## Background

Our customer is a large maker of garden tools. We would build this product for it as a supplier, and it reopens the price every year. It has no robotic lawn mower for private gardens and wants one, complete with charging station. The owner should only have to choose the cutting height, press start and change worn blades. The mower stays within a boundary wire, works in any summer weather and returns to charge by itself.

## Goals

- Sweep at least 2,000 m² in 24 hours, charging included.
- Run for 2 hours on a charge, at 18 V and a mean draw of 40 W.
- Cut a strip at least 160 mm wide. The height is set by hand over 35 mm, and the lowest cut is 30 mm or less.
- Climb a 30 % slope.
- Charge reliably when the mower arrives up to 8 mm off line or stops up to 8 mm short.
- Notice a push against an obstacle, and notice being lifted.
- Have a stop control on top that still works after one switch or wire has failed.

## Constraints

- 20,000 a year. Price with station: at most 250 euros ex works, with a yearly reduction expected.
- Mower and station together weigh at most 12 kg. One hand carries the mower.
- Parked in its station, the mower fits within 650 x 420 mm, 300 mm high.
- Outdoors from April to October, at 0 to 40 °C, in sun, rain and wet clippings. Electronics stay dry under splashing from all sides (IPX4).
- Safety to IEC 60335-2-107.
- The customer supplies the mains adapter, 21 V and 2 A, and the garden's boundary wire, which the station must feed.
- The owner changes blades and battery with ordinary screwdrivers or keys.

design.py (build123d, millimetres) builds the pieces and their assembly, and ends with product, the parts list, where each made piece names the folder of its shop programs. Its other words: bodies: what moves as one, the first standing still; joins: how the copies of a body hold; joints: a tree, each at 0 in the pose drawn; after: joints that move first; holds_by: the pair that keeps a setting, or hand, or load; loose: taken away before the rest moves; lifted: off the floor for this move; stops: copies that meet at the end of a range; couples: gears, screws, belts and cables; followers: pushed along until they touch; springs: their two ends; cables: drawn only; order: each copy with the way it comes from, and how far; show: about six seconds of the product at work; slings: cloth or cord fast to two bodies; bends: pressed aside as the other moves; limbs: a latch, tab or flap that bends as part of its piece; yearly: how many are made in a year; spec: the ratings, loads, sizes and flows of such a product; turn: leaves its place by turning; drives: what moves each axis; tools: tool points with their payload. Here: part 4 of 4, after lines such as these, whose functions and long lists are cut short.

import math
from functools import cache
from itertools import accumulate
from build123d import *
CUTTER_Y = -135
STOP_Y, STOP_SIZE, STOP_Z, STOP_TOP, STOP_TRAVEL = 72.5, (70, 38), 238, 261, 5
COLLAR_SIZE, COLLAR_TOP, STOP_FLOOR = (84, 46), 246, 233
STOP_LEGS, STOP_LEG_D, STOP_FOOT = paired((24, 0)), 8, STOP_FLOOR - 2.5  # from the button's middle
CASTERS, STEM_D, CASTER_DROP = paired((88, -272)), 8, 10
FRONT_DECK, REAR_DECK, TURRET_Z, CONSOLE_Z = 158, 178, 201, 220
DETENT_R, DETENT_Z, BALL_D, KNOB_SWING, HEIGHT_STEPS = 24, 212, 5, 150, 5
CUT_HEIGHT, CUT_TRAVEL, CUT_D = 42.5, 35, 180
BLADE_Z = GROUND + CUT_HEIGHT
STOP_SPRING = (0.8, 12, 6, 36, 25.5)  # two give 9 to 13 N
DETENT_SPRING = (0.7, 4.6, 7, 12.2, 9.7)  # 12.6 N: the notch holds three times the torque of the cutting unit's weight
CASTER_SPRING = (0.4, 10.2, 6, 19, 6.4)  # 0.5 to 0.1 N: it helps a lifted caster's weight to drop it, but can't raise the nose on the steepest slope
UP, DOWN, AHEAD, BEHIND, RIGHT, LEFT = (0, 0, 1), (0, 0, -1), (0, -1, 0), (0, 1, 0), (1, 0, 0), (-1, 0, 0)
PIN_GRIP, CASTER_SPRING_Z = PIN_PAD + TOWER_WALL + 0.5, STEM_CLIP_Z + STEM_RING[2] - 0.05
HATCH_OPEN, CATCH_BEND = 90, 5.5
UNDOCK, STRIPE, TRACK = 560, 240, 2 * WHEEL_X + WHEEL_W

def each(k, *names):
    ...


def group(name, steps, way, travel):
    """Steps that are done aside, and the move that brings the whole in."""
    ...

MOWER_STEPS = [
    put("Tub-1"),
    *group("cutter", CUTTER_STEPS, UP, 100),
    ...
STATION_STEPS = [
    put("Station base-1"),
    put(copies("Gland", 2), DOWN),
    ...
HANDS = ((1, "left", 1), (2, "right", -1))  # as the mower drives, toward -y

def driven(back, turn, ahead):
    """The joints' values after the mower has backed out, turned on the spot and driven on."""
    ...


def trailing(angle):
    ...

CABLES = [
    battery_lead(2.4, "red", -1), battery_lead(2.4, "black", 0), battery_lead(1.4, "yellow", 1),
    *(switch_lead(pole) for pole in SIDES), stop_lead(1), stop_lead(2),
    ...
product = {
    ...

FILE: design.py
    "springs": [
        {"copy": "Detent spring-1", "from": ["chassis", [0, CUTTER_Y - DETENT_R, TURRET_Z - 0.5]], "to": ["ball", [0, CUTTER_Y - DETENT_R, TURRET_Z - 0.5 + DETENT_SPRING[4]]]},
        *({"copy": f"Stop spring-{k}", "from": ["shell", [x, STOP_Y, STOP_FLOOR]], "to": ["button", [x, STOP_Y, STOP_FLOOR + STOP_SPRING[4]]]} for k, (x, _) in enumerate(STOP_LEGS, 1)),
        *({"copy": f"Caster spring-{k}", "from": [f"{hand} caster", [*CASTERS[k - 1], CASTER_SPRING_Z]], "to": ["chassis", [*CASTERS[k - 1], CASTER_SPRING_Z + CASTER_SPRING[4]]]} for k, hand, _ in HANDS),
    ],
    "slings": [["Bellows-1", "chassis", "cup"]],  # a rubber bellows, tied to the cup and clamped under the drum
    "drives": [
        *({"joint": f"{hand} drive", "by": each(k, "Gearmotor", "Gearmotor shaft"), "rated": 2.5, "peak": 4.5, "speed": 210} for k, hand, _ in HANDS),
        {"joint": "cutter", "by": ["Cutter motor-1", "Cutter rotor-1"], "rated": 0.16, "peak": 0.4, "speed": 17400},
    ],
    "tools": [{"on": "Disc-1", "at": [0, CUTTER_Y, BLADE_Z], "payload_kg": 0}],
    # Rails
    #   21 V 2 A     charging adapter (left out) > supply socket > station board, fuse 3 A and polarity guard > charging pins > nose contacts > main board, NV plug, fuse 3 A, diode and charge switch > battery
    #   18 V 12 A    battery > main board, fuse 12 A > main switch > the drives' switch, which either stop latch opens
    #   5 V 1 A      LM2596 from the main switch or from the dock, through a diode each, so that a flat pack is woken: gate drivers, buzzer, the cutter's Hall sensors, front board
    #   3.3 V 0.6 A  AMS1117 from 5 V: controller, stop latches, current sensing, inertial sensor, wheel encoders, display board; the front board has one of its own
    # Loads and inputs
    #   wheel motors, 1.2 A, 2.2 A peak    a DRV8871 each, with the encoder in the same five-core cable to an XH plug
    #   cutter motor, 3.3 A, 8.25 A peak   three-phase bridge of 35 A MOSFETs behind its own switch, which also brakes it; a shunt and a comparator chop the current at the peak, and the controller reads it;
    #                                      three cores to a VL plug, whose 6.2 mm pitch fits no other header here, six for Hall sensors and thermistor to a PH plug
    #   stop button                        two closed switches, each on two cores to a PH plug and a latch of its own: a press, a broken core or a loose plug cuts the drives until the start key is pressed
    #   keys and display                   five-core cable; the start key has a core of its own, which the controller can only read
    #   lift, bump, boundary and rain      two Hall switches over the casters, a three-axis Hall sensor under the shell's magnet, two coils and the rain pins' two wires on the front board; nine-core cable
    #   battery thermistor                 third wire of the battery's VH plug
    #   docking                            an INA219 reads volts and current of the charge input, which a 2k2 resistor holds low away from the dock
    #   boundary loop, 1 A pulses          station board, behind two surge diodes > a two-core lead that ends in the left notch, where the garden's wire (left out) is spliced on
    "cables": CABLES,
    "order": [*STATION_STEPS, *group("mower", MOWER_STEPS, BEHIND, 520)],
    "show": [
        {"move": {"dark catch": CATCH_BEND, "orange catch": CATCH_BEND, **driven(60, 0, 0)}, "seconds": 0.3},
        {"move": {**driven(UNDOCK, 0, 0), **trailing(0)}, "seconds": 1.3},
        {"move": {"dark hinge": HATCH_OPEN, "orange hinge": HATCH_OPEN}, "seconds": 0.5},
        {"move": {"height knob": KNOB_SWING}, "seconds": 0.6},
        {"move": {"dark hinge": 0, "orange hinge": 0, **trailing(-90)}, "seconds": 0.5},
        {"move": {**driven(UNDOCK, 180, 0), "dark catch": 0, "orange catch": 0, "cutter": 1440}, "seconds": 1.5, "steady": True},
        {"move": {**driven(UNDOCK, 180, STRIPE), **trailing(0), "cutter": 2880}, "seconds": 1.2, "steady": True},
        {"move": {"stop": -STOP_TRAVEL, "cutter": 3000}, "seconds": 0.3},
    ],
    "spec": {"grams": 10500, "volts": 18, "watts": 40, "run_hours": 2,
             "work": [{"drive": "height knob", "by": "hand", "out": "height", "travel": CUT_TRAVEL, "newtons": 15}]},
}
